We sell park-flyer aeroplanes and palm-sized robots under our own brand, and need a micro hobby servo made for us under contract. It moves control surfaces on models of 50 to 150 g, where each gram and each millimetre of wing depth counts. Our customers plug it into any common receiver, screw it into existing cut-outs and push horns on with a thumb. They also jam surfaces against the ground, so it must survive a stall. It works indoors and in dry weather. The case should be translucent blue, our brand's look.

We need 200,000 a year at no more than 2.50 dollars each, ex works. The maker should be an established small-drive firm with moulding, toolmaking, turning, stamping, electronics assembly and printing within reach, and regular suppliers of motors, sensors, bearings, fasteners and cable.

| Item | Target or limit |
|---|---|
| Torque at stall, 4.8 V | 0.06 N m |
| Steady working load | 0.2 kg on a 10 mm horn (0.02 N m) |
| Speed, unloaded, 4.8 V | 600°/s (60° in 0.1 s) |
| Travel | 180° for pulses of 0.5 to 2.5 ms |
| Free play at the horn | 3° at most |
| Mass without lead and plug | 3.7 g nominal, 4.1 g at most |
| Supply | 4.8 to 6 V, 0.5 A at most; 1.3 W at 4.8 V |
| Mounting | cut-out 20.4 x 9.1 mm, two 2 mm holes 24.4 mm apart |
| Height | 15 mm below the mounting face, 28 mm in all |
| Horn | 21-tooth spline, 3.8 mm; 1.7 mm screw |
| Loads on the horn | 30 N push down, 6 N sideways |
| Lead | 150 mm, three-way socket for 0.64 mm pins at 2.54 mm |

The designer's answer:

**What the horn asks for**

Three cases size the servo. At stall the output gives 0.06 N m, which on a 10 mm horn is a side pull of 6 N. In steady work it gives a third of that. When a horn is fitted, a thumb pushes down with 30 N. The cut-out sets the room: a body 20 x 8.4 mm leaves play in 20.4 x 9.1 mm, and 0.5 mm walls leave 19 x 7.4 mm inside.

**A ratio between 315 and 400**

A coreless motor of 6 x 10 mm fits that width. At 4.8 V it runs at 40,000 rpm and stalls at 0.29 mN m and 0.27 A. Holding the current to 0.26 A leaves 0.28 mN m. With a gear efficiency of 0.68, the torque needs a ratio of at least 0.06 / (0.00028 x 0.68) = 315. The speed allows at most 40,000 x 6 / 600 = 400, before any drag. I choose 321:1. It gives 0.061 N m and a drag-free 748°/s, so at 600°/s the motor still has 0.057 mN m for friction.

**Five stages folded into 19 mm**

No wheel can be much over 7 mm across. The last two stages need coarse teeth and give only 20:9 and 21:8, so 55:1 remains. Two stages would have to give 7.4:1 each, and a 7 mm wheel of module 0.15 has about 46 teeth, which leaves a six-tooth pinion. So there are three: 9:38, 12:46 and 10:34.

With each gear on its own axis, the centres would add up to 3.5 + 4 x 4.3 = 20.7 mm, longer than the room. Instead the train folds back. The second and fourth gears share one pin, and the third runs loose on the shaft under the output. Motor and output are then 12.1 mm apart. Folding costs height, which the 28 mm limit allows. Overlapping wheels lie at least 0.35 mm apart, so that they clear each other when they tilt.

**Teeth for a stall**

The gearing has a volume of about 0.3 cm³. In brass that is some 2.5 g, two thirds of the whole servo; in plastic it is 0.4 g. Moulding is also the cheap way to make six gears at this volume.

At stall the output mesh carries 0.06 N m / 3.11 mm = 19 N. Faces of 3.1, 1.3 and 0.9 mm on the last three wheels bring force over face width and module to about 20 MPa in each. I estimate 55 MPa at the acetal roots, against a yield of 65 to 70. If one tooth tip took everything it would be about 66, which is at the yield itself, so these faces must be wider, and stall life has to be tested.

The two slow meshes are acetal throughout. In the three fast ones nylon runs on acetal, with grease. Three pin gates feed each wheel evenly; their stubs sit in recesses, because the faces pass close to other wheels.

The long gear pin is held at both ends over a 7 mm span. The 21 N tooth load, taken as a point 1.6 mm from the top, gives 21 x 5.4 x 1.6 / 7 = 26 N mm, or about 500 MPa in 0.8 mm. It is therefore a hardened dowel, and the short pin is one too. The long one's tip puts 16 N on 0.54 mm of socket: 37 MPa, near moist PA6's yield of about 45, so pin and socket must be longer.

**Holding the output without ball bearings**

The cost aim rules out a ball bearing. The output's 4.2 mm journal turns in the tower's roof, and its foot grips the 1 mm shaft of the angle sensor. Above the gear's foot, the 21 N tooth load acts at 1.55 mm, the journal at 5.35 mm and the 6 N horn pull at 8.45 mm at most. By levers the journal takes up to (21 x 1.55 + 6 x 8.45) / 5.35 = 16 N; I allow 20 N, as the thin shaft below gives way a little. Between chamfers it has 0.44 mm of length, or 0.34 mm with the output pushed down, so the pressure is at most 20 / (4.2 x 0.34) = 14 MPa. With the horn pulled the other way, the sensor's shaft takes up to (21 x 3.8 + 6 x 3.1) / 5.35 = 18 N, 4.15 mm above its bush. That is 76 N mm, or about 780 MPa in 1 mm, so it is hardened stainless steel.

The thumb's 30 N must not reach the sensor. It passes from the output through the third gear into a ring on the gear deck, at about 8 MPa. The two end plays on that path add up to 0.1 mm, and the sensor's rotor has 0.12 mm. That spares it by only 0.02 mm, so the depth to which the output is pressed on must be held closely. Pressing uses this up, though, as it drives the rotor to its floor: the sensor needs a hole in its back for the anvil to hold up the shaft. A shoulder under the roof takes a pull.

**A case with half-millimetre walls**

Clear polycarbonate or ABS would look best, but our moulders need 0.8 mm of wall for them. The second wheel, 6.98 mm across, needs the 7.4 mm room, so the body would grow to 9.0 mm, or 9.2 mm with draft and label: too wide for the cut-out. Tinted PA6 fills at 0.5 mm and is translucent, though not glass-clear.

The motor goes in from below and the gears from above, so the case has three parts with the gear deck in the middle one. Four 1 x 15 mm screws pass through the lower two and form their threads in the top cover. All three parts draw straight, without slides. Crush ribs centre the motor and take up moulding scatter.

**Knowing the angle, limiting the heat**

A magnetic encoder would wear less, but a 5 kilohm potentiometer on the output costs less and needs no magnet. It turns 220°. A lug on the output meets moulded stops after 190°, before the potentiometer reaches its own. The controller learns both stops and keeps 180° between them.

A stalled coil makes 0.26² x 18 = 1.2 W. After a second of stall the controller cuts the current to a third, which leaves 0.14 W and still about the working torque.

**Wires and lead**

The board lies low, beside the motor. Two short wires run to the motor and three to the potentiometer. The lead's three 0.8 mm cores leave through a notch in the end wall, where a tongue of the middle case squeezes them by 0.2 mm, so a tug does not go straight to the solder. Lead and plug are bought.

**Putting it together**

Press both pins into the deck, then the motor with its pinion and the potentiometer from below. Stack the second, first, third and fourth gears. Press on the output gear with an anvil holding up the potentiometer's shaft through its back, grease the teeth and fit the top cover. Solder the wires, push the board between its pegs, close the bottom cover and drive the screws. Calibrate through the lead and apply the label. The same screws open the case, but they also free the top cover and the gears, so a worn servo is replaced.

**Against the brief**

- Stall torque: 0.061 N m calculated, a thin margin that rests on the efficiency and on 0.12 V for bridge and warm coil; not shown, and a higher ratio must be worked out. The torque, and the survival of a stall by teeth with wider faces, are to be tested.
- Steady load: met by calculation, at a third of stall torque; warming to be tested.
- Speed: 748°/s before drag; 600°/s to be tested.
- Travel: 180° fits within the 190° stops; its match to the pulses is set by calibration and to be tested.
- Free play: the last mesh gives about 2° and the earlier ones up to 1° more. That uses up the 3°, so the journal's 0.06 mm of play must shrink; to be tested.
- Mass: 3.7 g estimated; to be weighed.
- Supply: 0.26 A for the motor and 0.05 A for the logic rail, under 0.5 A; met. But that is 1.5 W, not 1.3 W, so the logic must stay under 10 mA. 6 V is a true ceiling, which a fresh five-cell pack exceeds, so the electronics must be rated above it.
- Mounting: sizes met, 20.1 x 8.6 mm with draft and label. The lead doesn't fit through the gap at the end, so the body is tipped in lead end first; in thick panels this is to be tried.
- Height: met, 13.1 mm below the mounting face and 25.0 mm in all, over the screw heads.
- Horn: met, 21 teeth on 3.8 mm, with a pilot for the screw.
- Push and side pull: ring and journal (8 and 14 MPa) stay under PA6's 45, and the shaft's 780 under a yield of about 1,300; its fatigue is to be worked out. The sensor isn't spared yet. The deck's give, the 0.02 mm meant to spare it and wear of the short journal are to be tested.
- Lead: met, 150 mm with the socket asked for.
- Colour: translucent blue, met.
- Volume: moulded parts and bought units suit 200,000 a year.
- Cost: not costed, so the 2.50 dollars is open; quotes are needed. Moulded gears, plain bearings and the potentiometer serve it.

Some weak spots stay open. A crash on the horn can strip teeth, as there is no clutch; the buyer must be asked whether to add one. Nothing holds the angle without power, and the case is not sealed, so it suits only the dry use asked for. The gear bores also need core pins ground to size at mould try-out, finer than ordinary moulding.

design.py (build123d, millimetres) builds the pieces and their assembly, and ends with product, the parts list, where each made piece names the folder of its shop programs. Its other words: bodies: what moves as one, the first standing still; joins: how the copies of a body hold; joints: a tree, each at 0 in the pose drawn; stops: copies that meet at the end of a range; couples: gears, screws, belts and cables; cables: drawn only; order: each copy with the way it comes from, and how far; show: about six seconds of the product at work; yearly: how many are made in a year; spec: the ratings, loads, sizes and flows of such a product; drives: what moves each axis; tools: tool points with their payload.

FILE: design.py
"""Sub-micro hobby servo of 3.7 g: three-part case, five spur stages, coreless motor, potentiometer and control board."""

import math
from collections import namedtuple

from build123d import *


# Case. The shop moulds no PC, ABS or SAN under 0.8 of wall, so it is tinted PA6: translucent at 0.5, but not glass-clear
LENGTH, WIDTH, CORNER_R, INNER_R = 20.0, 8.4, 0.55, 0.15
WALL, DRAFT, STEEP_DRAFT, SPIGOT_DRAFT = 0.5, 0.5, 1.0, 5.0
BASE_Z, BOTTOM_H, MIDDLE_H, TOP_H = 0.3, 5.0, 7.8, 4.4
LOWER_SEAM = BASE_Z + BOTTOM_H
UPPER_SEAM = LOWER_SEAM + MIDDLE_H
ROOM_L, ROOM_W = LENGTH - 2 * WALL, WIDTH - 2 * WALL

# Fits, on the diameter or the width. Pins ground into the moulds hold bores and sockets to 0.01 and the journal and the centres to 0.02;
# other moulded sizes scatter by 0.1, and have FIT or crush ribs
RUNNING_FIT, JOURNAL_PLAY, SLIP_FIT, PRESS, FIT = 0.03, 0.06, 0.02, 0.01, 0.12
END_PLAY, UNIT_PLAY = 0.05, 0.05  # at each thrust face, and inside bought units
CRUSH, CRUSH_RIB_R = 0.1, 0.3
BORE_CHAMFER, LEAD_IN, POCKET_LEAD_IN, LAND = 0.08, 0.15, 0.3, 0.04  # a land parts two drafted faces

# Case screws: pan head with cross recess, thread-forming, 1 x 15
SCREW_D, SCREW_L, SCREW_PITCH, SCREW_THREAD_L, SCREW_POINT = 1.0, 15.0, 0.35, 4.4, 0.3
SCREW_HEAD_D, SCREW_HEAD_H, SCREW_HEAD_R, RECESS_W, RECESS_DEPTH = 1.75, 0.7, 0.45, 0.25, 0.45
SCREW_INSET, SCREW_CLEAR_D, SCREW_PILOT_D, SCREW_PILOT_L, BOSS_R, TOP_BOSS_R = 0.95, SCREW_D + FIT, 0.8, 3.4, 1.0, 0.9
SCREW_PLACES = [(sx * (LENGTH / 2 - SCREW_INSET), sy * (WIDTH / 2 - SCREW_INSET)) for sx in (-1, 1) for sy in (-1, 1)]

# Shafts, on the centre line
MOTOR_CENTRES, GEAR_CENTRES = 3.5, 4.3
OUTPUT_X = -5.8
PIN_B_X = OUTPUT_X + GEAR_CENTRES
PIN_A_X = PIN_B_X + GEAR_CENTRES
MOTOR_X = PIN_A_X + MOTOR_CENTRES

# Five spur stages, 321 : 1: motor, pin A, pin B, potentiometer shaft, pin B, output. Contact ratios are 1.2 to 1.34, and stay over 1 with the play taken up.
# At stall the roots of the acetal teeth bear 55 MPa at most, and those of the nylon ones 35
Stage = namedtuple("Stage", "module centres pinion_teeth wheel_teeth pinion_shift pinion_d wheel_d")
STAGES = [Stage(0.15, MOTOR_CENTRES, 9, 38, 0.4, 1.74, 5.82),
          Stage(0.15, GEAR_CENTRES, 12, 46, 0.3, 2.16, 6.98),
          Stage(0.2, GEAR_CENTRES, 10, 34, 0.25, 2.4, 6.86),
          Stage(0.3, GEAR_CENTRES, 9, 20, 0.1, 3.32, 6.3),
          Stage(0.3, GEAR_CENTRES, 8, 21, 0.2, 3.12, 6.53)]
PRESSURE_ANGLE = 22.5
BACKLASH, PINION_ROOT_GAP, WHEEL_ROOT_GAP = 0.08, 0.23, 0.2  # in modules

# Gear pins, hardened and ground, and never over length; each is pressed to the floor of a hole in the deck, and ends in a socket of the top cover
PIN_D, PIN_A_L, PIN_B_L, PIN_A_Z, PIN_B_Z, PIN_BOSS_D = 0.8, 6.0, 10.0, -1.3, -2.6, 1.9

# Top cover; heights from the upper seam
TOP_EDGE_R = 0.25
TOWER_D, TOWER_H, TOWER_ROOF, TOWER_EDGE_R = 8.1, 9.1, 0.6, 0.35
TURRET_W, TURRET_H = 4.6, 7.1
CAP_D, CAP_H, CAP_EDGE_R, DOME_H, DOME_EDGE_R, HOLD_DOWN_D = 2.2, 0.85, 0.15, 0.7, 0.45, 1.6
RIB_X, RIB_W, RIB_REACH = 1.4, 1.0, 0.75
DOME_FOOT_R = 0.15
DIMPLE_AT, DIMPLE_D, DIMPLE_DEPTH, PIP_D = (1.9, 2.9), 1.4, 0.12, 0.7
TAB_SPAN, TAB_W, TAB_T, TAB_SIDE, TAB_CORNER_R, TAB_EDGE_R = 28.0, 7.7, 0.85, 2.1, 1.5, 0.15
TAB_HOLE_D, TAB_HOLE_PITCH = 2.0, 24.4

# Gear room; heights from the upper seam. Wheels that overlap are further apart than their end play and tilt together, 0.24
DECK_TOP, DECK_T, THRUST_D, THRUST_H, THRUST_RING_D, THRUST_RING_ANGLE, WHEEL_GAP = -0.7, 0.8, 1.6, 0.3, 3.6, 240, 0.35
SPIGOT_H, SPIGOT_T, SPIGOT_BREAK_X = 0.3, 0.45, (-3.6, 2.4)
WHEEL_FACES = [0.7, 0.55, 0.9, 1.3, 3.1]
SECOND_Z = DECK_TOP + THRUST_H + END_PLAY
THIRD_Z = SECOND_Z + WHEEL_FACES[1] + WHEEL_GAP
FOURTH_Z = THIRD_Z + WHEEL_FACES[2] + WHEEL_GAP
OUTPUT_Z = FOURTH_Z + WHEEL_FACES[3] + WHEEL_GAP
FIRST_Z = FOURTH_Z - WHEEL_GAP  # the first gear hangs pinion down
GEAR_LENGTHS = [FIRST_Z - SECOND_Z, FOURTH_Z - END_PLAY - SECOND_Z, OUTPUT_Z - END_PLAY - THIRD_Z, TURRET_H - WALL - END_PLAY - FOURTH_Z]
GATES, GATE_R, GATE_RECESS_D, GATE_RECESS_DEPTH = 3, 1.8, 0.9, 0.12  # each wheel is gated in recesses, as its face passes the next wheel
THIRD_GATE_R = 2.35  # outside the thrust ring on which the third wheel runs

# Output: micro servo spline
SPLINE_D, SPLINE_ROOT_D, SPLINE_TEETH, SPLINE_H, SPLINE_TIP, SPLINE_FOOT = 3.8, 3.5, 21, 2.8, 0.32, 0.84
JOURNAL_D, SHOULDER_D = 4.2, 4.8
HORN_PILOT_D, HORN_PILOT_L = 1.3, 4.4  # at its floor, for the horn's 1.7 mm screw
CORING_D, HUB_D, CORING_DEPTH, GATE_RING_D = 3.8, 2.5, 1.7, 4.8
TRAVEL, STOP_TRAVEL = 180, 190  # the controller learns both stops, and keeps its travel between them
LUG_ANGLE, LUG_R, LUG_H, STOP_ANGLE, STOP_R, STOP_H = 42, 3.25, 1.6, 24, 2.55, 1.6

# Coreless motor, 6 x 10
MOTOR_D, MOTOR_L, MOTOR_Z, MOTOR_SHAFT_D, MOTOR_SHAFT_L = 6.0, 10.0, -1.7, 0.7, 4.8
MOTOR_NOSE_D, MOTOR_NOSE_H, MOTOR_CAP_L, MOTOR_LUG, MOTOR_LUG_Y = 2.2, 0.5, 1.0, (0.8, 0.6, 0.5), 1.8
CAN_T, AIR_GAP, COIL_T, MAGNET_L, COIL_PLATE_T, COMMUTATOR_D = 0.3, 0.15, 0.3, 7.0, 0.5, 1.3
PINION_Z, PINION_L, PINION_HUB_D, PINION_HUB_L = -0.9, 2.5, 1.9, 1.3  # a hollow anvil presses it on until it meets the shaft's end
PINION_HOLE_D = 3.0  # in the deck: the hub passes it and turns in it with the stub of its gate
KNURL_D, KNURL_L, KNURL_TEETH = 0.76, 0.9, 8  # under the pinion's hub only

# Potentiometer, 6 mm, with a hardened D shaft
POT_D, POT_H, POT_FLAT, POT_BUSH_D, POT_ROTOR_D, POT_ROTOR_T = 6.2, 3.2, 2.7, 2.4, 4.4, 0.8
POT_Z = DECK_TOP - DECK_T
POT_SHAFT_D, POT_SHAFT_FLAT, POT_SHAFT_L, POT_KEY_L = 1.0, 0.25, 8.3, 1.4
POT_GRIP, KEY_RIB_R = 0.03, 0.15  # of the deck on its bush, and of the output gear on its shaft
POT_LUG, POT_LUG_Y, POT_LUG_PITCH = (0.7, 0.3, 1.0), -1.4, 1.4

# Middle case, inside. A finger is its x, its width and how far it reaches from the wall
SLEEVE_Z, SEAT_L, POCKET_SLOPE, CORING_X = -4.6, 2.4, 18, (-3.6, 4.2)
PEG_X, PEG_D, PEG_GRIP = 1.8, 1.0, 0.08
GATE_PAD_AT, GATE_PAD_D, GATE_PAD_Z = (MOTOR_X, 2.2), 1.0, THIRD_Z - END_PLAY
FINGERS = [(-7.3, 0.8, 0.65), (PEG_X, 1.4, 0.9)]

# Bottom cover
BOTTOM_CORNER_R, BOTTOM_EDGE_R, PAD_L, PAD_CORNER_R, PAD_EDGE_R = 0.95, 0.2, 16.2, 0.8, 0.4
PAD_SLOPE, LIP_X, LIP_T, LIP_H, NOTCH_DRAFT, MOTOR_REST_L = 20, (3.4, 7.6), 0.42, 0.7, 3, 1.6
POST_W, POST_REACH = 0.9, 1.3

# Control board; its wire pads are placed from its middle
BOARD_L, BOARD_W, BOARD_T, BOARD_CORNER_R, BOARD_X, BOARD_Z = 11.0, 7.1, 0.8, 0.5, -2.5, 2.4
PAD_PITCH, LEAD_PAD_X, MOTOR_PAD_X, WIRE_HOLE_D = 1.2, -3.5, 4.35, 0.5
POT_HOLES = [(-0.5 + k * PAD_PITCH, -2.55) for k in (-1, 0, 1)]
# Round-ended notches in both long edges, for the posts and for the pegs: x, width, and the y of the round end's centre
BOARD_NOTCHES = [(OUTPUT_X - BOARD_X, POST_W + 0.2, ROOM_W / 2 - POST_REACH + POST_W / 2), (PEG_X - BOARD_X, PEG_D, BOARD_W / 2)]

# Lead of three cores, inner wires and label
CORE_D, WIRE_D, LEAD_PINCH = 0.8, 0.45, 0.2
LEAD_Z = BOARD_Z - CORE_D / 2
NOTCH_W, NOTCH_DEPTH = 3 * CORE_D + FIT, LOWER_SEAM - LEAD_Z + CORE_D / 2
LABEL_L, LABEL_H, LABEL_T, LABEL_R = 13.6, 8.2, 0.1, 0.2

# The lead, 150 long, twists on edge and lies folded beyond the output end: the x of each fold, and the y of the run after it
LEAD_TWIST, LEAD_FAN, LEAD_FOLDS = 14.0, 7.0, [(-62, -20.0), (-42, -11.0), (-54, -3.0)]

# Servo plug of the JR pattern, for a header of 0.64 mm square pins at 2.54 mm pitch
PLUG_L, PLUG_W, PLUG_H, PLUG_KEY, PLUG_PITCH, HEADER_PIN, PLUG_MOUTH, PLUG_NOSE = 14.0, 7.9, 2.6, 0.6, 2.54, 0.64, 1.0, 0.8
CONTACT_W, CONTACT_BOX_L, CONTACT_L, CRIMP_D, LANCE_L = 1.6, 6.0, 11.0, 1.2, 2.0
PLUG_X, PLUG_Y = -46.0, LEAD_FOLDS[-1][1]

ON_BASE = (Align.CENTER, Align.CENTER, Align.MIN)
HANGING = (Align.CENTER, Align.CENTER, Align.MAX)


def polar(radius, degrees):
    return radius * math.cos(math.radians(degrees)), radius * math.sin(math.radians(degrees))


def lean(height, degrees=DRAFT):
    """How far a drafted wall moves over its height."""
    return height * math.tan(math.radians(degrees))


def level(z):
    return Plane.XY.offset(z)


def involute(angle):
    return math.tan(angle) - angle


def gear_outline(module, teeth, shift, tip, root, first_tooth):
    """Involute spur teeth between two radii, with fully rounded roots; first_tooth is the direction of one of them, in degrees."""
    def slant(radius):
        return math.acos(min(base / radius, 1))

    def half_tooth(radius):
        at_pitch = (math.pi / 2 + 2 * shift * math.tan(pressure) - BACKLASH / 2) / teeth
        return math.degrees(at_pitch + involute(pressure) - involute(slant(radius)))

    def bottom(radius):
        """How deep an arc goes that touches both flanks of a gap at that radius."""
        half_gap = math.radians(step / 2 - half_tooth(radius))
        return radius * (math.cos(slant(radius)) - math.sin(half_gap)) / math.cos(half_gap + slant(radius))

    pressure, step = math.radians(PRESSURE_ANGLE), 360 / teeth
    base, foot = module * teeth / 2 * math.cos(pressure), root
    for _ in range(20):
        foot += root - bottom(foot)
    radii = [foot + (tip - foot) * (k / 8) ** 1.5 for k in range(9)]
    with BuildSketch() as outline:
        with BuildLine():
            for middle in (first_tooth + k * step for k in range(teeth)):
                rising = [polar(r, middle - half_tooth(r)) for r in radii]
                falling = [polar(r, middle + half_tooth(r)) for r in reversed(radii)]
                Spline(rising)
                ThreePointArc(rising[-1], polar(tip, middle), falling[0])
                Spline(falling)
                ThreePointArc(falling[-1], polar(root, middle + step / 2), polar(foot, middle + step - half_tooth(foot)))
        make_face()
    return outline.sketch


def pinion_outline(number, toward):
    """The pinion of a stage, with a tooth toward its wheel."""
    stage = STAGES[number]
    root = stage.centres - stage.wheel_d / 2 - PINION_ROOT_GAP * stage.module
    return gear_outline(stage.module, stage.pinion_teeth, stage.pinion_shift, stage.pinion_d / 2, root, toward)


def wheel_outline(number, toward):
    """The wheel of a stage, with a gap toward its pinion; its shift makes up the centre distance."""
    stage = STAGES[number]
    pressure, all_teeth = math.radians(PRESSURE_ANGLE), stage.pinion_teeth + stage.wheel_teeth
    working = math.acos(stage.module * all_teeth / 2 * math.cos(pressure) / stage.centres)
    shift = (involute(working) - involute(pressure)) * all_teeth / (2 * math.tan(pressure)) - stage.pinion_shift
    root = stage.centres - stage.pinion_d / 2 - WHEEL_ROOT_GAP * stage.module
    return gear_outline(stage.module, stage.wheel_teeth, shift, stage.wheel_d / 2, root, toward + 180 / stage.wheel_teeth)


def sector(inner, outer, start, end):
    with BuildSketch() as outline:
        with BuildLine():
            middle = (start + end) / 2
            ThreePointArc(polar(outer, start), polar(outer, middle), polar(outer, end))
            Line(polar(outer, end), polar(inner, end))
            ThreePointArc(polar(inner, end), polar(inner, middle), polar(inner, start))
            Line(polar(inner, start), polar(outer, start))
        make_face()
    return outline.sketch


def flatted(diameter, flat):
    """A circle with a flat at that distance from its centre, toward +x."""
    with BuildSketch() as outline:
        Circle(diameter / 2)
        with Locations((flat, 0)):
            Rectangle(diameter, diameter, align=(Align.MIN, Align.CENTER), mode=Mode.SUBTRACT)
    return outline.sketch


def ribbed(diameter):
    """A seat for that diameter, clear all round but for six crush ribs."""
    with BuildSketch() as outline:
        Circle((diameter + FIT) / 2)
        with PolarLocations((diameter - CRUSH) / 2 + CRUSH_RIB_R, 6):
            Circle(CRUSH_RIB_R, mode=Mode.SUBTRACT)
    return outline.sketch


def fingers(grow=0.0, past=0.0):
    """The plan of the four fingers over the board, and of the ledges under it; they end that far past the inside of the walls."""
    with BuildSketch() as plan:
        for x, width, reach in FINGERS:
            with Locations((x, ROOM_W / 2 + past)):
                Rectangle(width + 2 * grow, reach + grow + past, align=(Align.CENTER, Align.MAX))
        mirror(about=Plane.XZ)
    return plan.sketch


def post_plan(inset, outer):
    """A round-nosed post under the potentiometer, out to that y."""
    nose = ROOM_W / 2 - POST_REACH + POST_W / 2
    with BuildSketch() as plan:
        with Locations((OUTPUT_X, nose)):
            Circle(POST_W / 2 - inset)
            Rectangle(POST_W - 2 * inset, outer - nose, align=(Align.CENTER, Align.MIN))
    return plan.sketch


def gear_room(play=0.0):
    """The inside of the top cover at the seam, between its screw bosses and ribs."""
    with BuildSketch() as room:
        Rectangle(ROOM_L - 2 * play, ROOM_W - 2 * play)
        with Locations(*SCREW_PLACES):
            Circle(TOP_BOSS_R + play, mode=Mode.SUBTRACT)
        with Locations((RIB_X, -ROOM_W / 2), (RIB_X, ROOM_W / 2)):
            SlotOverall(2 * (RIB_REACH + play), RIB_W + 2 * play, rotation=90, mode=Mode.SUBTRACT)
    return room.sketch


def board_room():
    """The inside of the middle case and of the bottom cover at their seam, between the screw bosses."""
    with BuildSketch() as room:
        Rectangle(ROOM_L, ROOM_W)
        with Locations(*SCREW_PLACES):
            Circle(BOSS_R, mode=Mode.SUBTRACT)
    return room.sketch


def hollow(plan, height):
    """A drafted room over that plan, with rounded corners under its ceiling."""
    with BuildPart() as room:
        extrude(plan, amount=height, taper=DRAFT)
        fillet(room.edges().group_by(Axis.Z)[-1], INNER_R)
    return room.part


def notch_outline(depth, play=0.0):
    """The lead's notch, from the lower seam to that depth: u across the case, v toward the base."""
    mouth = NOTCH_W / 2 + lean(NOTCH_DEPTH, NOTCH_DRAFT) - play
    foot = mouth - lean(depth, NOTCH_DRAFT)
    with BuildSketch() as outline:
        Polygon((-mouth, 0), (mouth, 0), (foot, depth), (-foot, depth), align=None)
    return outline.sketch


def make_top_cover():
    """Origin: the middle of the upper seam."""
    ceiling, tower_ceiling = TOP_H - WALL, TOWER_H - TOWER_ROOF
    with BuildPart() as cover:
        with BuildSketch():
            RectangleRounded(LENGTH, WIDTH, CORNER_R)
        extrude(amount=TOP_H, taper=STEEP_DRAFT)
        fillet(cover.edges().group_by(Axis.Z)[-1], TOP_EDGE_R)

        # Tower over the output gear, turret over the last pinion, and a cap over each pin
        with BuildSketch(level(ceiling)):
            with Locations((OUTPUT_X, 0)):
                Circle(TOWER_D / 2)
        extrude(amount=TOWER_H - ceiling, taper=DRAFT)
        fillet(cover.edges().group_by(Axis.Z)[-1], TOWER_EDGE_R)
        with BuildPart() as turret:
            with BuildSketch(level(ceiling)):
                with Locations(((OUTPUT_X + PIN_B_X) / 2, 0)):
                    SlotCenterToCenter(PIN_B_X - OUTPUT_X, TURRET_W)
            extrude(amount=TURRET_H - ceiling, taper=DRAFT)
            fillet(turret.edges().group_by(Axis.Z)[-1], TOP_EDGE_R)
        for x, z, height, edge_r in ((PIN_A_X, TOP_H, CAP_H, CAP_EDGE_R), (PIN_B_X, TURRET_H, DOME_H, DOME_EDGE_R)):
            with BuildPart() as cap:
                with BuildSketch(level(z - WALL / 2)):
                    with Locations((x, 0)):
                        Circle(CAP_D / 2)
                extrude(amount=height + WALL / 2, taper=STEEP_DRAFT)
                fillet(cap.edges().group_by(Axis.Z)[-1], edge_r)

        # A blend round the foot of the domed cap, and a dimple with its pip
        with BuildSketch(Plane.XZ) as blend:
            foot = PIN_B_X + CAP_D / 2 - lean(WALL / 2 + DOME_FOOT_R, STEEP_DRAFT) - LAND
            with Locations((foot, TURRET_H)):
                Rectangle(DOME_FOOT_R + LAND, DOME_FOOT_R, align=(Align.MIN, Align.MIN))
            with Locations((foot + DOME_FOOT_R + LAND, TURRET_H + DOME_FOOT_R)):
                Circle(DOME_FOOT_R, mode=Mode.SUBTRACT)
        revolve(axis=Axis((PIN_B_X, 0, 0), (0, 0, 1)))
        with Locations((*DIMPLE_AT, TOP_H)):
            Cone(DIMPLE_D / 2 - DIMPLE_DEPTH, DIMPLE_D / 2, DIMPLE_DEPTH, align=HANGING, mode=Mode.SUBTRACT)
            Cone(PIP_D / 2 + DIMPLE_DEPTH / 2, PIP_D / 2, DIMPLE_DEPTH, align=HANGING)

        # Mounting tabs
        with BuildPart() as tabs:
            with BuildSketch() as plan:
                with BuildLine():
                    shoulder = LENGTH / 2 + TAB_SIDE
                    for side in (-1, 1):
                        Line((-side * shoulder, -side * TAB_W / 2), (side * shoulder, -side * TAB_W / 2))
                        ThreePointArc((side * shoulder, -TAB_W / 2), (side * TAB_SPAN / 2, 0), (side * shoulder, TAB_W / 2))
                make_face()
                fillet(plan.vertices(), TAB_CORNER_R)
            extrude(amount=TAB_T, taper=STEEP_DRAFT)
            fillet(tabs.edges().group_by(Axis.Z)[-1], TAB_EDGE_R)
            with GridLocations(TAB_HOLE_PITCH, 0, 2, 1):
                Hole(TAB_HOLE_D / 2)

        # Hollow
        extrude(gear_room(), amount=ceiling, taper=DRAFT, mode=Mode.SUBTRACT)
        with BuildSketch(level(ceiling), mode=Mode.PRIVATE) as tower_room:
            with Locations((OUTPUT_X, 0)):
                Circle(TOWER_D / 2 - WALL)
        add(hollow(tower_room.sketch, tower_ceiling - ceiling), mode=Mode.SUBTRACT)
        with BuildSketch(level(ceiling), mode=Mode.PRIVATE) as turret_room:
            with Locations(((OUTPUT_X + PIN_B_X) / 2, 0)):
                SlotCenterToCenter(PIN_B_X - OUTPUT_X, TURRET_W - 2 * WALL)
        add(hollow(turret_room.sketch, TURRET_H - TOP_H), mode=Mode.SUBTRACT)

        # Two stops for the output gear's lug, and a boss that holds the first gear down
        stop_face = 180 - (STOP_TRAVEL + LUG_ANGLE) / 2
        for start in (stop_face - STOP_ANGLE, -stop_face):
            stop = Pos(OUTPUT_X, 0, tower_ceiling - STOP_H) * sector(STOP_R, (TOWER_D - WALL) / 2, start, start + STOP_ANGLE)
            extrude(stop, amount=STOP_H, dir=(0, 0, 1))
        boss_z = FIRST_Z + END_PLAY
        with Locations((PIN_A_X, 0, boss_z)):
            Cone(HOLD_DOWN_D / 2, HOLD_DOWN_D / 2 + lean(ceiling - boss_z, STEEP_DRAFT), ceiling - boss_z, align=ON_BASE)

        # Output bearing, pin sockets and screw pilots, each with a lead-in from below
        holes = [(OUTPUT_X, 0, tower_ceiling, JOURNAL_D + JOURNAL_PLAY, TOWER_ROOF, BORE_CHAMFER),
                 (PIN_A_X, 0, boss_z, PIN_D + SLIP_FIT, PIN_A_Z + PIN_A_L + END_PLAY - boss_z, LEAD_IN),
                 (PIN_B_X, 0, TURRET_H - WALL, PIN_D + SLIP_FIT, PIN_B_Z + PIN_B_L + END_PLAY - TURRET_H + WALL, BORE_CHAMFER),
                 *[(x, y, 0, SCREW_PILOT_D, SCREW_PILOT_L, LEAD_IN) for x, y in SCREW_PLACES]]
        for x, y, z, d, depth, lead_in in holes:
            with Locations((x, y, z)):
                Cylinder(d / 2, depth, align=ON_BASE, mode=Mode.SUBTRACT)
                Cone(d / 2 + lead_in, d / 2, lead_in, align=ON_BASE, mode=Mode.SUBTRACT)
    return cover.part


def make_middle_case():
    """Origin: the middle of the upper seam."""
    with BuildPart() as case:
        with BuildSketch(level(-MIDDLE_H)):
            RectangleRounded(LENGTH + 2 * lean(MIDDLE_H / 2), WIDTH + 2 * lean(MIDDLE_H / 2), CORNER_R)
        extrude(amount=MIDDLE_H, taper=DRAFT)

        # A spigot locates the top cover; the gear deck is sunk inside it, and from wall to wall round the second wheel
        extrude(gear_room(SLIP_FIT / 2), amount=SPIGOT_H, taper=SPIGOT_DRAFT)
        with BuildSketch(level(SPIGOT_H)):
            Rectangle(ROOM_L - 2 * SPIGOT_T, ROOM_W - 2 * SPIGOT_T)
            with Locations(*SCREW_PLACES):
                Circle(TOP_BOSS_R + SPIGOT_T, mode=Mode.SUBTRACT)
            with Locations((sum(SPIGOT_BREAK_X) / 2, 0)):
                Rectangle(SPIGOT_BREAK_X[1] - SPIGOT_BREAK_X[0], ROOM_W + SLIP_FIT)
        extrude(amount=DECK_TOP - SPIGOT_H, taper=STEEP_DRAFT, mode=Mode.SUBTRACT)

        # A thrust pad round each pin, and a ring, open toward the second wheel, under the third gear.
        # A push on the output goes through the third gear into this ring, and not into the potentiometer
        with Locations((PIN_A_X, 0, DECK_TOP), (PIN_B_X, 0, DECK_TOP)):
            Cone(THRUST_D / 2 + THRUST_H, THRUST_D / 2, THRUST_H, align=ON_BASE)
        ring = sector(POT_BUSH_D / 2 + LAND, THRUST_RING_D / 2, 180 - THRUST_RING_ANGLE / 2, 180 + THRUST_RING_ANGLE / 2)
        extrude(Pos(OUTPUT_X, 0, DECK_TOP) * ring, amount=THIRD_Z - END_PLAY - DECK_TOP, dir=(0, 0, 1))

        # A pad for the gate, outside the sweep of the wheels
        with Locations((*GATE_PAD_AT, DECK_TOP)):
            Cone(GATE_PAD_D / 2 + lean(GATE_PAD_Z - DECK_TOP, SPIGOT_DRAFT), GATE_PAD_D / 2, GATE_PAD_Z - DECK_TOP, align=ON_BASE)

        # Room for the wires, and the coring between the two sleeves
        with BuildSketch(level(-MIDDLE_H)):
            add(board_room())
            add(fingers(past=WALL), mode=Mode.SUBTRACT)
        extrude(amount=MIDDLE_H + SLEEVE_Z, taper=DRAFT, mode=Mode.SUBTRACT)
        with BuildSketch(level(SLEEVE_Z)):
            with Locations((sum(CORING_X) / 2, 0)):
                Rectangle(CORING_X[1] - CORING_X[0], ROOM_W - 2 * LAND)
            add(fingers(LAND, WALL), mode=Mode.SUBTRACT)
            with Locations((MOTOR_X, 0)):
                Circle((MOTOR_D + FIT) / 2 + WALL, mode=Mode.SUBTRACT)
            add(Pos(OUTPUT_X, 0) * flatted(POT_D + FIT + 2 * WALL, POT_FLAT + FIT / 2 + WALL), mode=Mode.SUBTRACT)
        extrude(amount=POT_Z - SLEEVE_Z, taper=DRAFT, mode=Mode.SUBTRACT)

        # A boss for each gear pin; a web ties the long pin's to the potentiometer's sleeve
        with Locations((PIN_B_X, 0, POT_Z)):
            Box(PIN_B_X - OUTPUT_X - POT_FLAT, PIN_BOSS_D - WALL, POT_Z - PIN_B_Z + WALL, align=(Align.MAX, Align.CENTER, Align.MAX))
        for x, z in ((PIN_A_X, PIN_A_Z), (PIN_B_X, PIN_B_Z)):
            with Locations((x, 0, z - WALL)):
                Cone(PIN_BOSS_D / 2, PIN_BOSS_D / 2 + lean(POT_Z - z + WALL, STEEP_DRAFT), POT_Z - z + WALL, align=ON_BASE)
            with Locations((x, 0, DECK_TOP + THRUST_H)):
                CounterSinkHole((PIN_D - PRESS) / 2, PIN_D / 2 + BORE_CHAMFER, DECK_TOP + THRUST_H - z, 60)

        # Ribbed press seats for the motor and the potentiometer. The deck centres the potentiometer's bush, and the ribs press it against its flat
        extrude(Pos(MOTOR_X, 0, SLEEVE_Z) * ribbed(MOTOR_D), amount=MOTOR_Z - SLEEVE_Z, mode=Mode.SUBTRACT)
        with Locations((MOTOR_X, 0, SLEEVE_Z)):
            Cone((MOTOR_D + FIT) / 2 + LAND, MOTOR_D / 2 - CRUSH, MOTOR_Z - SEAT_L - SLEEVE_Z, align=ON_BASE, mode=Mode.SUBTRACT)
            Cylinder(PINION_HOLE_D / 2, DECK_TOP - SLEEVE_Z, align=ON_BASE, mode=Mode.SUBTRACT)
        seat = ribbed(POT_D) & flatted(2 * POT_D, POT_FLAT)
        mouth = flatted(POT_D + POCKET_LEAD_IN, POT_FLAT + POCKET_LEAD_IN / 2)
        extrude(Pos(OUTPUT_X, 0, SLEEVE_Z) * seat, amount=POT_Z - SLEEVE_Z, dir=(0, 0, 1), mode=Mode.SUBTRACT)
        extrude(Pos(OUTPUT_X, 0, SLEEVE_Z) * mouth, amount=POT_Z - SEAT_L - SLEEVE_Z, taper=POCKET_SLOPE, mode=Mode.SUBTRACT)
        with Locations((OUTPUT_X, 0, POT_Z)):
            Cylinder((POT_BUSH_D - POT_GRIP) / 2, DECK_T, align=ON_BASE, mode=Mode.SUBTRACT)

        # Screw channels, cored from both ends
        channel_r = SCREW_CLEAR_D / 2
        with Locations(*[(x, y, -MIDDLE_H / 2) for x, y in SCREW_PLACES]):
            Cone(channel_r, channel_r + lean(MIDDLE_H / 2), MIDDLE_H / 2, align=ON_BASE, mode=Mode.SUBTRACT)
            Cone(channel_r + lean(MIDDLE_H / 2), channel_r, MIDDLE_H / 2, align=HANGING, mode=Mode.SUBTRACT)

        # The board lies against four fingers, gripped between two pegs, and a tongue squeezes the lead in its notch
        board_top = BOARD_Z + BOARD_T - UPPER_SEAM
        extrude(level(-MIDDLE_H) * fingers(past=-LAND), amount=-MIDDLE_H - board_top, dir=(0, 0, -1), taper=DRAFT)
        with BuildPart() as pegs:
            with Locations(*[(PEG_X, side * BOARD_W / 2, board_top) for side in (-1, 1)]):
                Cylinder((PEG_D + PEG_GRIP) / 2, BOARD_T, align=HANGING)
            chamfer(pegs.edges().group_by(Axis.Z)[0], LEAD_IN)
            Box(LENGTH, BOARD_W + 2 * LAND, 2 * UPPER_SEAM, mode=Mode.INTERSECT)
        end_face = Plane((-LENGTH / 2, 0, -MIDDLE_H), x_dir=(0, -1, 0), z_dir=(1, 0, 0))
        extrude(end_face * notch_outline(NOTCH_DEPTH - CORE_D + LEAD_PINCH, FIT), amount=WALL)
    return case.part


def make_bottom_cover():
    """Origin: the middle of the lower seam; it is built base up."""
    seat_h = LOWER_SEAM - SCREW_HEAD_H
    floor, pad_floor, ledge = seat_h - WALL, BOTTOM_H - WALL, LOWER_SEAM - BOARD_Z + FIT
    with BuildPart() as cover:
        with BuildSketch():
            RectangleRounded(LENGTH, WIDTH, BOTTOM_CORNER_R)
        extrude(amount=seat_h, taper=DRAFT)
        fillet(cover.edges().group_by(Axis.Z)[-1], BOTTOM_EDGE_R)

        # The base stands out between the screw heads
        with BuildPart() as pad:
            with BuildSketch():
                RectangleRounded(PAD_L, WIDTH, PAD_CORNER_R)
            extrude(amount=BOTTOM_H, taper=DRAFT)
            fillet(pad.edges().group_by(Axis.Z)[-1], PAD_EDGE_R)

        extrude(board_room(), amount=floor, taper=DRAFT, mode=Mode.SUBTRACT)
        chamfer(cover.faces().sort_by(Axis.Z)[0].inner_wires()[0].edges(), LEAD_IN)
        with BuildSketch(level(floor)):
            RectangleRounded(PAD_L - 3 * WALL, ROOM_W - WALL, PAD_EDGE_R)
        extrude(amount=pad_floor - floor, taper=PAD_SLOPE, mode=Mode.SUBTRACT)

        # Ledges under the board, lips that enter the middle case on both sides of the motor,
        # and two posts that pass the board's notches and stand behind the potentiometer
        extrude(level(pad_floor) * fingers(past=WALL / 2), amount=pad_floor - ledge, dir=(0, 0, -1), taper=STEEP_DRAFT)
        with BuildPart():
            outward = (Align.CENTER, Align.MIN)
            lip_l, lip_at = LIP_X[1] - LIP_X[0], (sum(LIP_X) / 2, (ROOM_W - FIT) / 2 - LIP_T)
            extrude(level(pad_floor) * post_plan(0, (ROOM_W + WALL) / 2), amount=-pad_floor, taper=DRAFT)
            extrude(post_plan(lean(pad_floor), (ROOM_W - FIT) / 2), amount=POT_H - POT_Z + END_PLAY - MIDDLE_H, taper=STEEP_DRAFT)
            with BuildSketch(level(pad_floor)):
                with Locations(lip_at):
                    Rectangle(lip_l, LIP_T + WALL / 2, align=outward)
            extrude(amount=-pad_floor, taper=DRAFT)
            with BuildSketch():
                with Locations((lip_at[0], lip_at[1] + lean(pad_floor))):
                    Rectangle(lip_l - 2 * lean(pad_floor), LIP_T - lean(pad_floor), align=outward)
            extrude(amount=-LIP_H, taper=SPIGOT_DRAFT)
            mirror(about=Plane.XZ)

        # A rib between the motor's lugs keeps it from backing out of its seat
        with BuildSketch(level(pad_floor)):
            with Locations((MOTOR_X - MOTOR_REST_L / 2, 0)):
                SlotOverall(MOTOR_REST_L + WALL, WALL)
        extrude(amount=MOTOR_L - MOTOR_Z - MIDDLE_H + FIT - pad_floor, taper=STEEP_DRAFT)

        extrude(Plane.YZ.offset(-LENGTH / 2) * notch_outline(NOTCH_DEPTH), amount=2 * WALL, mode=Mode.SUBTRACT)
        with Locations(*SCREW_PLACES):
            Cone(SCREW_CLEAR_D / 2 + lean(seat_h), SCREW_CLEAR_D / 2, seat_h, align=ON_BASE, mode=Mode.SUBTRACT)
    return cover.part


def compound_gear(stage, shaft_d, wheel_toward, pinion_toward, gate_r=GATE_R):
    """The wheel of one stage, on z = 0, and the pinion of the next above it."""
    length = GEAR_LENGTHS[stage]
    wheel, pinion = wheel_outline(stage, wheel_toward), pinion_outline(stage + 1, pinion_toward)
    with BuildPart() as gear:
        extrude(wheel, amount=WHEEL_FACES[stage])
        extrude(pinion, amount=length)
        Hole((shaft_d + RUNNING_FIT) / 2)
        chamfer(gear.edges().filter_by(GeomType.CIRCLE).filter_by(lambda edge: edge.is_closed), BORE_CHAMFER / 2)
        with PolarLocations(gate_r, GATES):
            Cone(GATE_RECESS_D / 2, GATE_RECESS_D / 2 - GATE_RECESS_DEPTH, GATE_RECESS_DEPTH, align=ON_BASE, mode=Mode.SUBTRACT)
    return gear.part


def make_first_gear():
    return compound_gear(0, PIN_D, 0, 180)


def make_second_gear():
    return compound_gear(1, PIN_D, 0, 180)


def make_third_gear():
    return compound_gear(2, POT_SHAFT_D, 0, 0, THIRD_GATE_R)


def make_fourth_gear():
    return compound_gear(3, PIN_D, 180, 180)


def make_motor_pinion():
    """Its hub grips the knurl, so the teeth are not swollen by the press. Origin: the middle of the hub's end."""
    teeth = pinion_outline(0, 180)
    with BuildPart() as pinion:
        extrude(teeth, amount=PINION_L)
        Cylinder(PINION_HUB_D / 2, PINION_HUB_L, align=ON_BASE)
        Hole((MOTOR_SHAFT_D - PRESS) / 2)
        chamfer(pinion.edges().group_by(Axis.Z)[0].sort_by(SortBy.LENGTH)[0], BORE_CHAMFER)
    return pinion.part


def make_output_gear():
    """Origin: the middle of the wheel's underside."""
    face, shoulder, journal = WHEEL_FACES[4], TOWER_H - TOWER_ROOF - END_PLAY - OUTPUT_Z, TOWER_H - OUTPUT_Z
    teeth, lug = wheel_outline(4, 0), sector(HUB_D / 2, LUG_R, 180 - LUG_ANGLE / 2, 180 + LUG_ANGLE / 2)
    with BuildPart() as gear:
        extrude(teeth, amount=face)
        Cone(SHOULDER_D / 2 + lean(shoulder, STEEP_DRAFT), SHOULDER_D / 2, shoulder, align=ON_BASE)
        Cylinder(JOURNAL_D / 2, journal, align=ON_BASE)
        chamfer(gear.edges().group_by(Axis.Z)[-1], BORE_CHAMFER)
        extrude(lug, amount=face, dir=(0, 0, 1))
        extrude(level(face) * lug, amount=LUG_H, dir=(0, 0, 1), taper=STEEP_DRAFT)

        with BuildPart():
            with BuildSketch(level(journal)):
                step = 360 / SPLINE_TEETH
                tooth = ((SPLINE_ROOT_D, -SPLINE_FOOT), (SPLINE_D, -SPLINE_TIP), (SPLINE_D, SPLINE_TIP), (SPLINE_ROOT_D, SPLINE_FOOT))
                Polygon(*[polar(d / 2, (k + part / 2) * step) for k in range(SPLINE_TEETH) for d, part in tooth], align=None)
            extrude(amount=SPLINE_H)
            with Locations((0, 0, journal + SPLINE_H)):
                tip_r = SPLINE_ROOT_D / 2 - BORE_CHAMFER
                Cone(tip_r + SPLINE_H, tip_r, SPLINE_H, align=HANGING, mode=Mode.INTERSECT)
        with Locations((0, 0, journal + SPLINE_H)):
            mouth_r = HORN_PILOT_D / 2 + lean(HORN_PILOT_L)
            Cone(HORN_PILOT_D / 2, mouth_r, HORN_PILOT_L, align=HANGING, mode=Mode.SUBTRACT)
            Cone(mouth_r - LEAD_IN, mouth_r + LEAD_IN, 2 * LEAD_IN, align=HANGING, mode=Mode.SUBTRACT)

        # The socket's drafted wall grips the potentiometer's shaft and bears the side load; beyond it three ribs keep the two flats together.
        # It narrows all the way to its floor, so that its core pin draws, and the floor stays clear of the shaft's tip
        depth = POT_Z + POT_SHAFT_L + LEAD_IN - OUTPUT_Z
        Cone(POT_SHAFT_D / 2, (POT_SHAFT_D - POT_GRIP) / 2, depth, align=ON_BASE, mode=Mode.SUBTRACT)
        with BuildSketch(level(depth)):
            with Locations((POT_SHAFT_FLAT, 0)):
                Rectangle(POT_SHAFT_D / 2, POT_SHAFT_D, align=(Align.MIN, Align.CENTER))
            with PolarLocations((POT_SHAFT_D - CRUSH) / 2 + KEY_RIB_R, 3, start_angle=120, angular_range=180):
                Circle(KEY_RIB_R)
        extrude(amount=-POT_KEY_L)
        Cone(POT_SHAFT_D / 2 + LEAD_IN, POT_SHAFT_D / 2 - LEAD_IN, 2 * LEAD_IN, align=ON_BASE, mode=Mode.SUBTRACT)

        # Coring round the hub, and a shallow ring for the gates' stubs
        with BuildSketch(Plane.XZ) as coring:
            slope = lean(CORING_DEPTH, STEEP_DRAFT)
            Polygon((HUB_D / 2, 0), (CORING_D / 2, 0), (CORING_D / 2 - slope, CORING_DEPTH), (HUB_D / 2 + slope, CORING_DEPTH), align=None)
            fillet(coring.vertices().group_by(Axis.Y)[-1], INNER_R)
            with Locations(((HUB_D + CORING_D) / 4, 0)):
                Rectangle((GATE_RING_D - (HUB_D + CORING_D) / 2) / 2, GATE_RECESS_DEPTH, align=(Align.MIN, Align.MIN))
        revolve(axis=Axis.Z, mode=Mode.SUBTRACT)
    return gear.part


def make_control_board():
    with BuildPart() as board:
        with BuildSketch():
            RectangleRounded(BOARD_L, BOARD_W, BOARD_CORNER_R)
            with Locations(*POT_HOLES):
                Circle(WIRE_HOLE_D / 2, mode=Mode.SUBTRACT)
            for x, width, y in BOARD_NOTCHES:
                with Locations((x, y + BOARD_W / 2), (x, -y - BOARD_W / 2)):
                    SlotCenterToCenter(BOARD_W, width, rotation=90, mode=Mode.SUBTRACT)
        extrude(amount=BOARD_T)
    return board.part


def make_label():
    with BuildPart() as label:
        with BuildSketch():
            RectangleRounded(LABEL_L, LABEL_H, LABEL_R)
        extrude(amount=LABEL_T)
    return label.part


COIL_R = MOTOR_D / 2 - CAN_T - AIR_GAP
MAGNET_END = -CAN_T - MAGNET_L


def make_motor_can():
    """Can, hollow magnet, bush and brush cap with its two solder lugs. Origin: the middle of the front face."""
    with BuildPart() as can:
        Cylinder(MOTOR_D / 2, MOTOR_L - MOTOR_CAP_L, align=HANGING)
        chamfer(can.edges().sort_by(Axis.Z)[-1], LEAD_IN)
        Cylinder(MOTOR_D / 2 - LEAD_IN, MOTOR_L, align=HANGING)
        Cylinder(MOTOR_NOSE_D / 2, MOTOR_NOSE_H, align=ON_BASE)
        with GridLocations(0, 2 * MOTOR_LUG_Y, 1, 2), Locations((0, 0, -MOTOR_L)):
            Box(*MOTOR_LUG, align=HANGING)
        with Locations((0, 0, -CAN_T)):
            Cylinder(MOTOR_D / 2 - CAN_T, MOTOR_L - MOTOR_CAP_L - 2 * CAN_T, align=HANGING, mode=Mode.SUBTRACT)
            Cylinder(COIL_R - COIL_T - AIR_GAP, MAGNET_L, align=HANGING)
        with Locations((0, 0, MOTOR_NOSE_H)):
            Hole((MOTOR_SHAFT_D + UNIT_PLAY) / 2, MOTOR_NOSE_H - MAGNET_END)
    return can.part


def make_motor_rotor():
    """The ironless coil on its plate, the commutator, and the shaft with its straight knurl."""
    plate_top = MAGNET_END - UNIT_PLAY
    with BuildPart() as rotor:
        with Locations((0, 0, plate_top - COIL_PLATE_T)):
            Cylinder(COIL_R, MAGNET_L - CAN_T + COIL_PLATE_T, align=ON_BASE)
        with Locations((0, 0, plate_top)):
            Cylinder(COIL_R - COIL_T, MAGNET_L, align=ON_BASE, mode=Mode.SUBTRACT)
            Cylinder(COMMUTATOR_D / 2, plate_top + MOTOR_L - MOTOR_CAP_L - CAN_T - UNIT_PLAY, align=HANGING)
            Cylinder(MOTOR_SHAFT_D / 2, MOTOR_SHAFT_L - plate_top, align=ON_BASE)
        chamfer(rotor.edges().sort_by(Axis.Z)[-1], BORE_CHAMFER)
        with BuildSketch(level(PINION_Z + (PINION_HUB_L - KNURL_L) / 2 - MOTOR_Z)):
            ridge = (KNURL_D, 2 * MOTOR_SHAFT_D - KNURL_D)
            Polygon(*[polar(ridge[k % 2] / 2, k * 180 / KNURL_TEETH) for k in range(2 * KNURL_TEETH)], align=None)
        extrude(amount=KNURL_L)
    return rotor.part


def make_potentiometer_body():
    """Origin: the middle of the face that bears on the deck."""
    plan = flatted(POT_D, POT_FLAT)
    with BuildPart() as body:
        extrude(plan, amount=-POT_H)
        chamfer(body.edges().group_by(Axis.Z)[-1], LEAD_IN)
        Cylinder(POT_BUSH_D / 2, DECK_T, align=ON_BASE)
        chamfer(body.edges().sort_by(Axis.Z)[-1], LEAD_IN)
        with Locations(*[(k * POT_LUG_PITCH, POT_LUG_Y, -POT_H) for k in (-1, 0, 1)]):
            Box(*POT_LUG, align=HANGING)
        with Locations((0, 0, DECK_T)):
            Hole((POT_SHAFT_D + SLIP_FIT) / 2, DECK_T + POT_H - WALL)
        with Locations((0, 0, WALL - POT_H)):
            Cylinder(POT_ROTOR_D / 2 + FIT, POT_ROTOR_T + 2 * FIT, align=ON_BASE, mode=Mode.SUBTRACT)
    return body.part


def make_potentiometer_shaft():
    """The wiper's rotor keeps it in the body; the third gear runs loose on it, and the output gear turns it by its flat."""
    with BuildPart() as shaft:
        with Locations((0, 0, WALL + FIT - POT_H)):
            Cylinder(POT_ROTOR_D / 2, POT_ROTOR_T, align=ON_BASE)
            Cylinder(POT_SHAFT_D / 2, POT_SHAFT_L + POT_H - WALL - FIT, align=ON_BASE)
        with Locations((POT_SHAFT_FLAT, 0, POT_SHAFT_L)):
            Box(POT_SHAFT_D, POT_SHAFT_D, POT_KEY_L, align=(Align.MIN, Align.CENTER, Align.MAX), mode=Mode.SUBTRACT)
        chamfer(shaft.edges().group_by(Axis.Z)[-1], BORE_CHAMFER)
    return shaft.part


def gear_pin(length):
    with BuildPart() as pin:
        Cylinder(PIN_D / 2, length, align=ON_BASE)
        chamfer(pin.edges().filter_by(GeomType.CIRCLE), BORE_CHAMFER)
    return pin.part


def make_short_pin():
    return gear_pin(PIN_A_L)


def make_long_pin():
    return gear_pin(PIN_B_L)


def make_case_screw():
    """Origin: the middle of the face under the head."""
    with BuildPart() as screw:
        Cylinder(SCREW_HEAD_D / 2, SCREW_HEAD_H, align=ON_BASE)
        fillet(screw.edges().sort_by(Axis.Z)[-1], SCREW_HEAD_R)
        Cylinder(SCREW_D / 2, SCREW_L - SCREW_POINT, align=HANGING)
        with Locations((0, 0, -SCREW_L)):
            Cone(SCREW_D / 4, SCREW_D / 2, SCREW_POINT, align=ON_BASE)
        with BuildSketch(level(SCREW_HEAD_H)):
            Rectangle(SCREW_D, RECESS_W)
            Rectangle(RECESS_W, SCREW_D)
        extrude(amount=-RECESS_DEPTH, mode=Mode.SUBTRACT)
    return screw.part


def make_plug_housing():
    """Origin: the middle of the end where the lead enters; two bevelled edges key it."""
    ahead = (Align.MIN, Align.CENTER, Align.CENTER)
    with BuildPart() as housing:
        Box(PLUG_L, PLUG_W, PLUG_H, align=ahead)
        chamfer(housing.edges().filter_by(Axis.X).group_by(Axis.Z)[-1], PLUG_KEY)
        with GridLocations(0, PLUG_PITCH, 1, 3):
            Box(PLUG_L - PLUG_NOSE, CONTACT_W, CONTACT_W, align=ahead, mode=Mode.SUBTRACT)
            Box(PLUG_L, PLUG_MOUTH, PLUG_MOUTH, align=ahead, mode=Mode.SUBTRACT)
            with Locations((PLUG_L - PLUG_NOSE - CONTACT_BOX_L, 0, PLUG_H / 2)):
                Box(2 * LANCE_L, PLUG_MOUTH, PLUG_H / 2, align=ahead, mode=Mode.SUBTRACT)
    return housing.part


def make_plug_contact():
    """Origin: the middle of its mouth; its lance catches in the housing's window."""
    behind = (Align.MAX, Align.CENTER, Align.CENTER)
    with BuildPart() as contact:
        Box(CONTACT_BOX_L, CONTACT_W, CONTACT_W, align=behind)
        Box(CONTACT_BOX_L - PLUG_NOSE, HEADER_PIN, HEADER_PIN, align=behind, mode=Mode.SUBTRACT)
        with BuildSketch(Plane.YZ.offset(-CONTACT_L)):
            Circle(CRIMP_D / 2)
            Circle(CORE_D / 2, mode=Mode.SUBTRACT)
        extrude(amount=CONTACT_L - CONTACT_BOX_L)
        with BuildSketch(Plane.XZ):
            Polygon((-CONTACT_BOX_L, CONTACT_W / 2), (LANCE_L - CONTACT_BOX_L, CONTACT_W / 2), (-CONTACT_BOX_L, PLUG_H / 2 - LEAD_IN), align=None)
        extrude(amount=HEADER_PIN / 2, both=True)
    return contact.part


def on_axis(x, z):
    """A point on a shaft, z above the upper seam."""
    return [x, 0, UPPER_SEAM + z]

UPSIDE_DOWN, ON_EDGE = (180, 0, 0), (90, 0, 0)

if __name__ == "__main__":
    screw, contact = make_case_screw(), make_plug_contact()
    label_z = UPPER_SEAM - LABEL_H / 2
    assembly = Compound(children=[
        Location(on_axis(0, 0)) * make_middle_case(),  # Middle case-1
        Location(on_axis(0, 0)) * make_top_cover(),  # Top cover-1
        Location((0, 0, LOWER_SEAM), UPSIDE_DOWN) * make_bottom_cover(),  # Bottom cover-1
        *[Location((x, y, SCREW_HEAD_H), UPSIDE_DOWN) * screw for x, y in SCREW_PLACES],  # Case screw
        Location(on_axis(PIN_A_X, PIN_A_Z)) * make_short_pin(),  # Short pin-1
        Location(on_axis(PIN_B_X, PIN_B_Z)) * make_long_pin(),  # Long pin-1
        Location(on_axis(MOTOR_X, MOTOR_Z)) * make_motor_can(),  # Motor can-1
        Location(on_axis(MOTOR_X, MOTOR_Z)) * make_motor_rotor(),  # Motor rotor-1
        Location(on_axis(MOTOR_X, PINION_Z)) * make_motor_pinion(),  # Motor pinion-1
        Location(on_axis(PIN_A_X, FIRST_Z), UPSIDE_DOWN) * make_first_gear(),  # First gear-1
        Location(on_axis(PIN_B_X, SECOND_Z)) * make_second_gear(),  # Second gear-1
        Location(on_axis(OUTPUT_X, THIRD_Z)) * make_third_gear(),  # Third gear-1
        Location(on_axis(PIN_B_X, FOURTH_Z)) * make_fourth_gear(),  # Fourth gear-1
        Location(on_axis(OUTPUT_X, OUTPUT_Z)) * make_output_gear(),  # Output gear-1
        Location(on_axis(OUTPUT_X, POT_Z)) * make_potentiometer_body(),  # Potentiometer body-1
        Location(on_axis(OUTPUT_X, POT_Z)) * make_potentiometer_shaft(),  # Potentiometer shaft-1
        Location((BOARD_X, 0, BOARD_Z)) * make_control_board(),  # Control board-1
        Location((0, -WIDTH / 2 - lean((LABEL_H - MIDDLE_H) / 2), label_z), (90 - DRAFT, 0, 0)) * make_label(),  # Label-1
        Location((PLUG_X, PLUG_Y, PLUG_W / 2), ON_EDGE) * make_plug_housing(),  # Plug housing-1
        *[Location((PLUG_X + PLUG_L - PLUG_NOSE, PLUG_Y, PLUG_W / 2 + k * PLUG_PITCH), ON_EDGE) * contact for k in (-1, 0, 1)],  # Plug contact
    ])

CASE_FINISH = "#3f5aa5 clear"
MOTOR = "coreless DC motor 6 x 10 with knurled shaft, 4.8 V, 18 ohm, 40000 rpm, 0.29 mN m and 0.27 A at stall"
POT = "rotary potentiometer 6 mm, 5 kohm linear, 220 degrees, 1 mm hardened stainless D shaft"
PLUG = "JR servo plug, 3 crimp sockets at 2.54 mm for supply and signal, 6 V DC 3 A"
UP, DOWN, AHEAD, BACK = [0, 0, 1], [0, 0, -1], [1, 0, 0], [-1, 0, 0]


def hinge(name, x, z):
    return {"name": name, "type": "hinge", "on": "case", "moves": name, "at": on_axis(x, z), "axis": UP}


def mesh(stage, pinion_joint, wheel_joint, pinion, wheel):
    ratio = STAGES[stage].wheel_teeth / STAGES[stage].pinion_teeth
    return {"follows": pinion_joint, "drive": wheel_joint, "ratio": -ratio, "between": [pinion, wheel]}


def cable(d, colour, points):
    return {"d": d, "finish": f"{colour} plastic", "through": [["case", list(at), list(way)] for at, way in points]}


def lead_core(k, colour):
    """From its pad under the board, through the notch and round the folds, into its contact; k counts cores toward +y."""
    twist_x, on_edge_z = -LENGTH / 2 - WALL, (k + 1.5) * CORE_D
    aslant = polar(k * CORE_D, 45)
    points = [((BOARD_X + LEAD_PAD_X, k * PAD_PITCH, LEAD_Z), BACK),
              ((WALL - ROOM_L / 2, k * CORE_D, LEAD_Z), BACK),
              ((twist_x, k * CORE_D, LEAD_Z), BACK),
              ((twist_x - LEAD_TWIST / 2, aslant[0], (LEAD_Z + 1.5 * CORE_D) / 2 + aslant[1]), BACK),
              ((twist_x - LEAD_TWIST, 0, on_edge_z), BACK)]
    y, heading = 0, -1
    for x, next_y in LEAD_FOLDS:
        radius, side = abs(next_y - y) / 2, math.copysign(1, next_y - y)
        for angle in range(0, 181, 45):
            cos, sin = polar(1, angle)
            points.append(((x + heading * radius * sin, y + side * radius * (1 - cos), on_edge_z), (heading * cos, side * sin, 0)))
        y, heading = next_y, -heading
    crimp_x = PLUG_X + PLUG_L - PLUG_NOSE - CONTACT_BOX_L
    points.append(((PLUG_X - LEAD_FAN, y, on_edge_z), AHEAD))
    points += [((x, y, PLUG_W / 2 + k * PLUG_PITCH), AHEAD) for x in (PLUG_X, crimp_x)]
    return cable(CORE_D, colour, points)


def potentiometer_wire(k, colour):
    x, y = POT_HOLES[k + 1]
    lug = (OUTPUT_X + k * POT_LUG_PITCH, POT_LUG_Y, UPPER_SEAM + POT_Z - POT_H - POT_LUG[2])
    return cable(WIRE_D, colour, [(lug, DOWN), ((BOARD_X + x, y, BOARD_Z + BOARD_T), DOWN)])


def motor_wire(side, colour):
    y, z = side * MOTOR_LUG_Y, UPPER_SEAM + MOTOR_Z - MOTOR_L - MOTOR_LUG[2] / 2
    return cable(WIRE_D, colour, [((MOTOR_X - MOTOR_LUG[0] / 2, y, z), BACK), ((MOTOR_X - MOTOR_D / 3, y, z), BACK),
                                  ((BOARD_X + MOTOR_PAD_X, y, BOARD_Z - WIRE_D / 2), BACK)])


product = {
    "name": "Sub-micro hobby servo, 3.7 g",
    "yearly": 200000,
    "pieces": {
        "Top cover": {"folder": "top_cover", "material": "PA6", "finish": CASE_FINISH},
        "Middle case": {"folder": "middle_case", "material": "PA6", "finish": CASE_FINISH},
        "Bottom cover": {"folder": "bottom_cover", "material": "PA6", "finish": CASE_FINISH},
        # The gears run greased. In the three fast meshes nylon runs on acetal; the two slow ones bear the stall, and are all acetal
        "Motor pinion": {"folder": "motor_pinion", "material": "PA6", "finish": "white plastic"},
        "First gear": {"folder": "first_gear", "material": "acetal (POM)", "finish": "white plastic"},
        "Second gear": {"folder": "second_gear", "material": "PA6", "finish": "white plastic"},
        "Third gear": {"folder": "third_gear", "material": "acetal (POM)", "finish": "white plastic"},
        "Fourth gear": {"folder": "fourth_gear", "material": "acetal (POM)", "finish": "white plastic"},
        "Output gear": {"folder": "output_gear", "material": "acetal (POM)", "finish": "white plastic"},
        "Control board": {"folder": "control_board", "material": "FR4", "finish": "dark green plastic"},
        "Label": {"folder": "label", "material": "PET", "finish": "#35312f plastic"},
        "Case screw": {"bought": "thread-forming pan head screw for plastics 1 x 15, cross recess, nickel-plated", "material": "steel", "finish": "nickel", "grams": 0.1,
                       "threads": [{"male": True, "d": SCREW_D, "pitch": -SCREW_PITCH, "from": [0, 0, SCREW_THREAD_L - SCREW_L], "to": [0, 0, -SCREW_L]}]},
        "Short pin": {"bought": "hardened and ground dowel pin 0.8 x 6, length +0/-0.1", "material": "bearing steel 100Cr6", "finish": "steel", "grams": 0.024},
        "Long pin": {"bought": "hardened and ground dowel pin 0.8 x 10, length +0/-0.1", "material": "bearing steel 100Cr6", "finish": "steel", "grams": 0.04},
        "Motor can": {"bought": MOTOR, "material": "steel", "finish": "nickel", "grams": 1.05},
        "Motor rotor": {"bought": MOTOR, "material": "copper", "finish": "steel", "grams": 0.25},
        "Potentiometer body": {"bought": POT, "material": "PBT-GF30", "finish": "black plastic", "grams": 0.2},
        "Potentiometer shaft": {"bought": POT, "material": "stainless steel 420", "finish": "steel", "grams": 0.1},
        "Plug housing": {"bought": PLUG, "material": "PA6", "finish": "black plastic", "grams": 0.2},
        "Plug contact": {"bought": PLUG, "material": "phosphor bronze", "finish": "brass", "grams": 0.07},
    },
    "bodies": {
        "case": ["Middle case-1"],
        "output": ["Output gear-1", "Potentiometer shaft-1"],
        "fourth gear": ["Fourth gear-1"],
        "third gear": ["Third gear-1"],
        "second gear": ["Second gear-1"],
        "first gear": ["First gear-1"],
        "rotor": ["Motor rotor-1", "Motor pinion-1"],
    },
    "joins": [
        ["Short pin-1", "Middle case-1", "press"],
        ["Long pin-1", "Middle case-1", "press"],
        ["Motor can-1", "Middle case-1", "press"],
        ["Potentiometer body-1", "Middle case-1", "press"],
        ["Control board-1", "Middle case-1", "press"],
        ["Motor pinion-1", "Motor rotor-1", "press"],
        ["Output gear-1", "Potentiometer shaft-1", "press"],
        ["Label-1", "Middle case-1", "glue"],
    ],
    "joints": [
        {**hinge("output", OUTPUT_X, TOWER_H - TOWER_ROOF / 2), "range": [-STOP_TRAVEL / 2, STOP_TRAVEL / 2]},
        hinge("fourth gear", PIN_B_X, FOURTH_Z + GEAR_LENGTHS[3] / 2),
        hinge("third gear", OUTPUT_X, THIRD_Z + GEAR_LENGTHS[2] / 2),
        hinge("second gear", PIN_B_X, SECOND_Z + GEAR_LENGTHS[1] / 2),
        hinge("first gear", PIN_A_X, FIRST_Z - GEAR_LENGTHS[0] / 2),
        hinge("rotor", MOTOR_X, MOTOR_Z),
    ],
    "stops": [{"joint": "output", "at": side * STOP_TRAVEL / 2, "between": ["Output gear-1", "Top cover-1"]} for side in (-1, 1)],
    "couples": [
        mesh(4, "fourth gear", "output", "Fourth gear-1", "Output gear-1"),
        mesh(3, "third gear", "fourth gear", "Third gear-1", "Fourth gear-1"),
        mesh(2, "second gear", "third gear", "Second gear-1", "Third gear-1"),
        mesh(1, "first gear", "second gear", "First gear-1", "Second gear-1"),
        mesh(0, "rotor", "first gear", "Motor pinion-1", "First gear-1"),
    ],
    # At the 0.26 A limit 0.28 mN m x 321 x 0.68 (greased) gives 0.06 N m, and a third of that is the working load; unloaded it turns 60 degrees in 0.1 s
    "drives": [{"joint": "output", "by": ["Motor can-1", "Motor rotor-1"], "rated": 0.02, "peak": 0.06, "speed": 600, "brake": False}],
    "tools": [{"on": "Output gear-1", "at": on_axis(OUTPUT_X, TOWER_H + SPLINE_H), "payload_kg": 0.2}],
    # Supply: 4.8 to 6 V and 0.5 A from the receiver, on the lead's red and black cores, to J1.2 and J1.1.
    # Logic rail: 3.3 V and 50 mA from regulator U3, for controller U1, the bridge's inputs and the potentiometer.
    # Command: pulses of 0.5 to 2.5 ms on the white core, to J1.3 and through R1 to U1.
    # Motor: from bridge U2 (1.8 A) by the red and blue wires on M1. U1 reads its current at shunt R2 and holds it to 0.26 A on any supply,
    # and to a third of that after a second of stall.
    # Feedback: the potentiometer's three wires end on RV1, and U1 reads its wiper to 0.2 degrees.
    # There is no brake, fuse or stop button: the motor stops when the pulses or the supply stop.
    "cables": [
        lead_core(-1, "white"), lead_core(0, "red"), lead_core(1, "black"),
        motor_wire(-1, "red"), motor_wire(1, "blue"),
        potentiometer_wire(-1, "red"), potentiometer_wire(0, "white"), potentiometer_wire(1, "black"),
    ],
    "order": [
        {"put": ["Middle case-1"]},
        {"put": ["Short pin-1", "Long pin-1"], "from": UP, "travel": 6},
        {"group": "motor", "steps": [{"put": ["Motor can-1", "Motor rotor-1"]}, {"put": ["Motor pinion-1"], "from": UP, "travel": 5}]},
        {"put": ["@motor"], "from": DOWN, "travel": 16},
        {"put": ["Potentiometer body-1", "Potentiometer shaft-1"], "from": DOWN, "travel": 20},
        {"put": ["Second gear-1"], "from": UP, "travel": 9},
        {"put": ["First gear-1"], "from": UP, "travel": 9},
        {"put": ["Third gear-1"], "from": UP, "travel": 9},
        {"put": ["Fourth gear-1"], "from": UP, "travel": 9},
        {"put": ["Output gear-1"], "from": UP, "travel": 6},
        {"put": ["Top cover-1"], "from": UP, "travel": 14},
        {"put": ["Control board-1"], "from": DOWN, "travel": 5},
        {"put": ["Plug housing-1", *[f"Plug contact-{k}" for k in (1, 2, 3)]], "from": UP, "travel": 5},
        {"put": ["Bottom cover-1"], "from": DOWN, "travel": 9},
        {"put": [f"Case screw-{k}" for k in (1, 2, 3, 4)], "from": DOWN, "travel": 17},
        {"put": ["Label-1"], "from": [0, -1, 0], "travel": 5},
    ],
    "show": [{"move": {"output": part * TRAVEL / 2}, "seconds": seconds} for part, seconds in ((1, 1.2), (-1, 2.2), (0.5, 1.4), (-0.5, 0.8), (0, 0.5))],
    # 3.7 g for the servo, and 0.4 g for the plug. Loads: stall, the horn's pull at stall, and a thumb pushing the horn on
    "spec": {"grams": 4.1, "volts": 4.8, "watts": 1.3,
             "loads": [{"joint": "output", "newton_metres": 0.06},
                       {"on": "Output gear-1", "newtons": 6, "way": [0, 1, 0], "at": on_axis(OUTPUT_X, TOWER_H + SPLINE_H)},
                       {"on": "Output gear-1", "newtons": 30, "way": DOWN, "at": on_axis(OUTPUT_X, TOWER_H + SPLINE_H)}]},
}
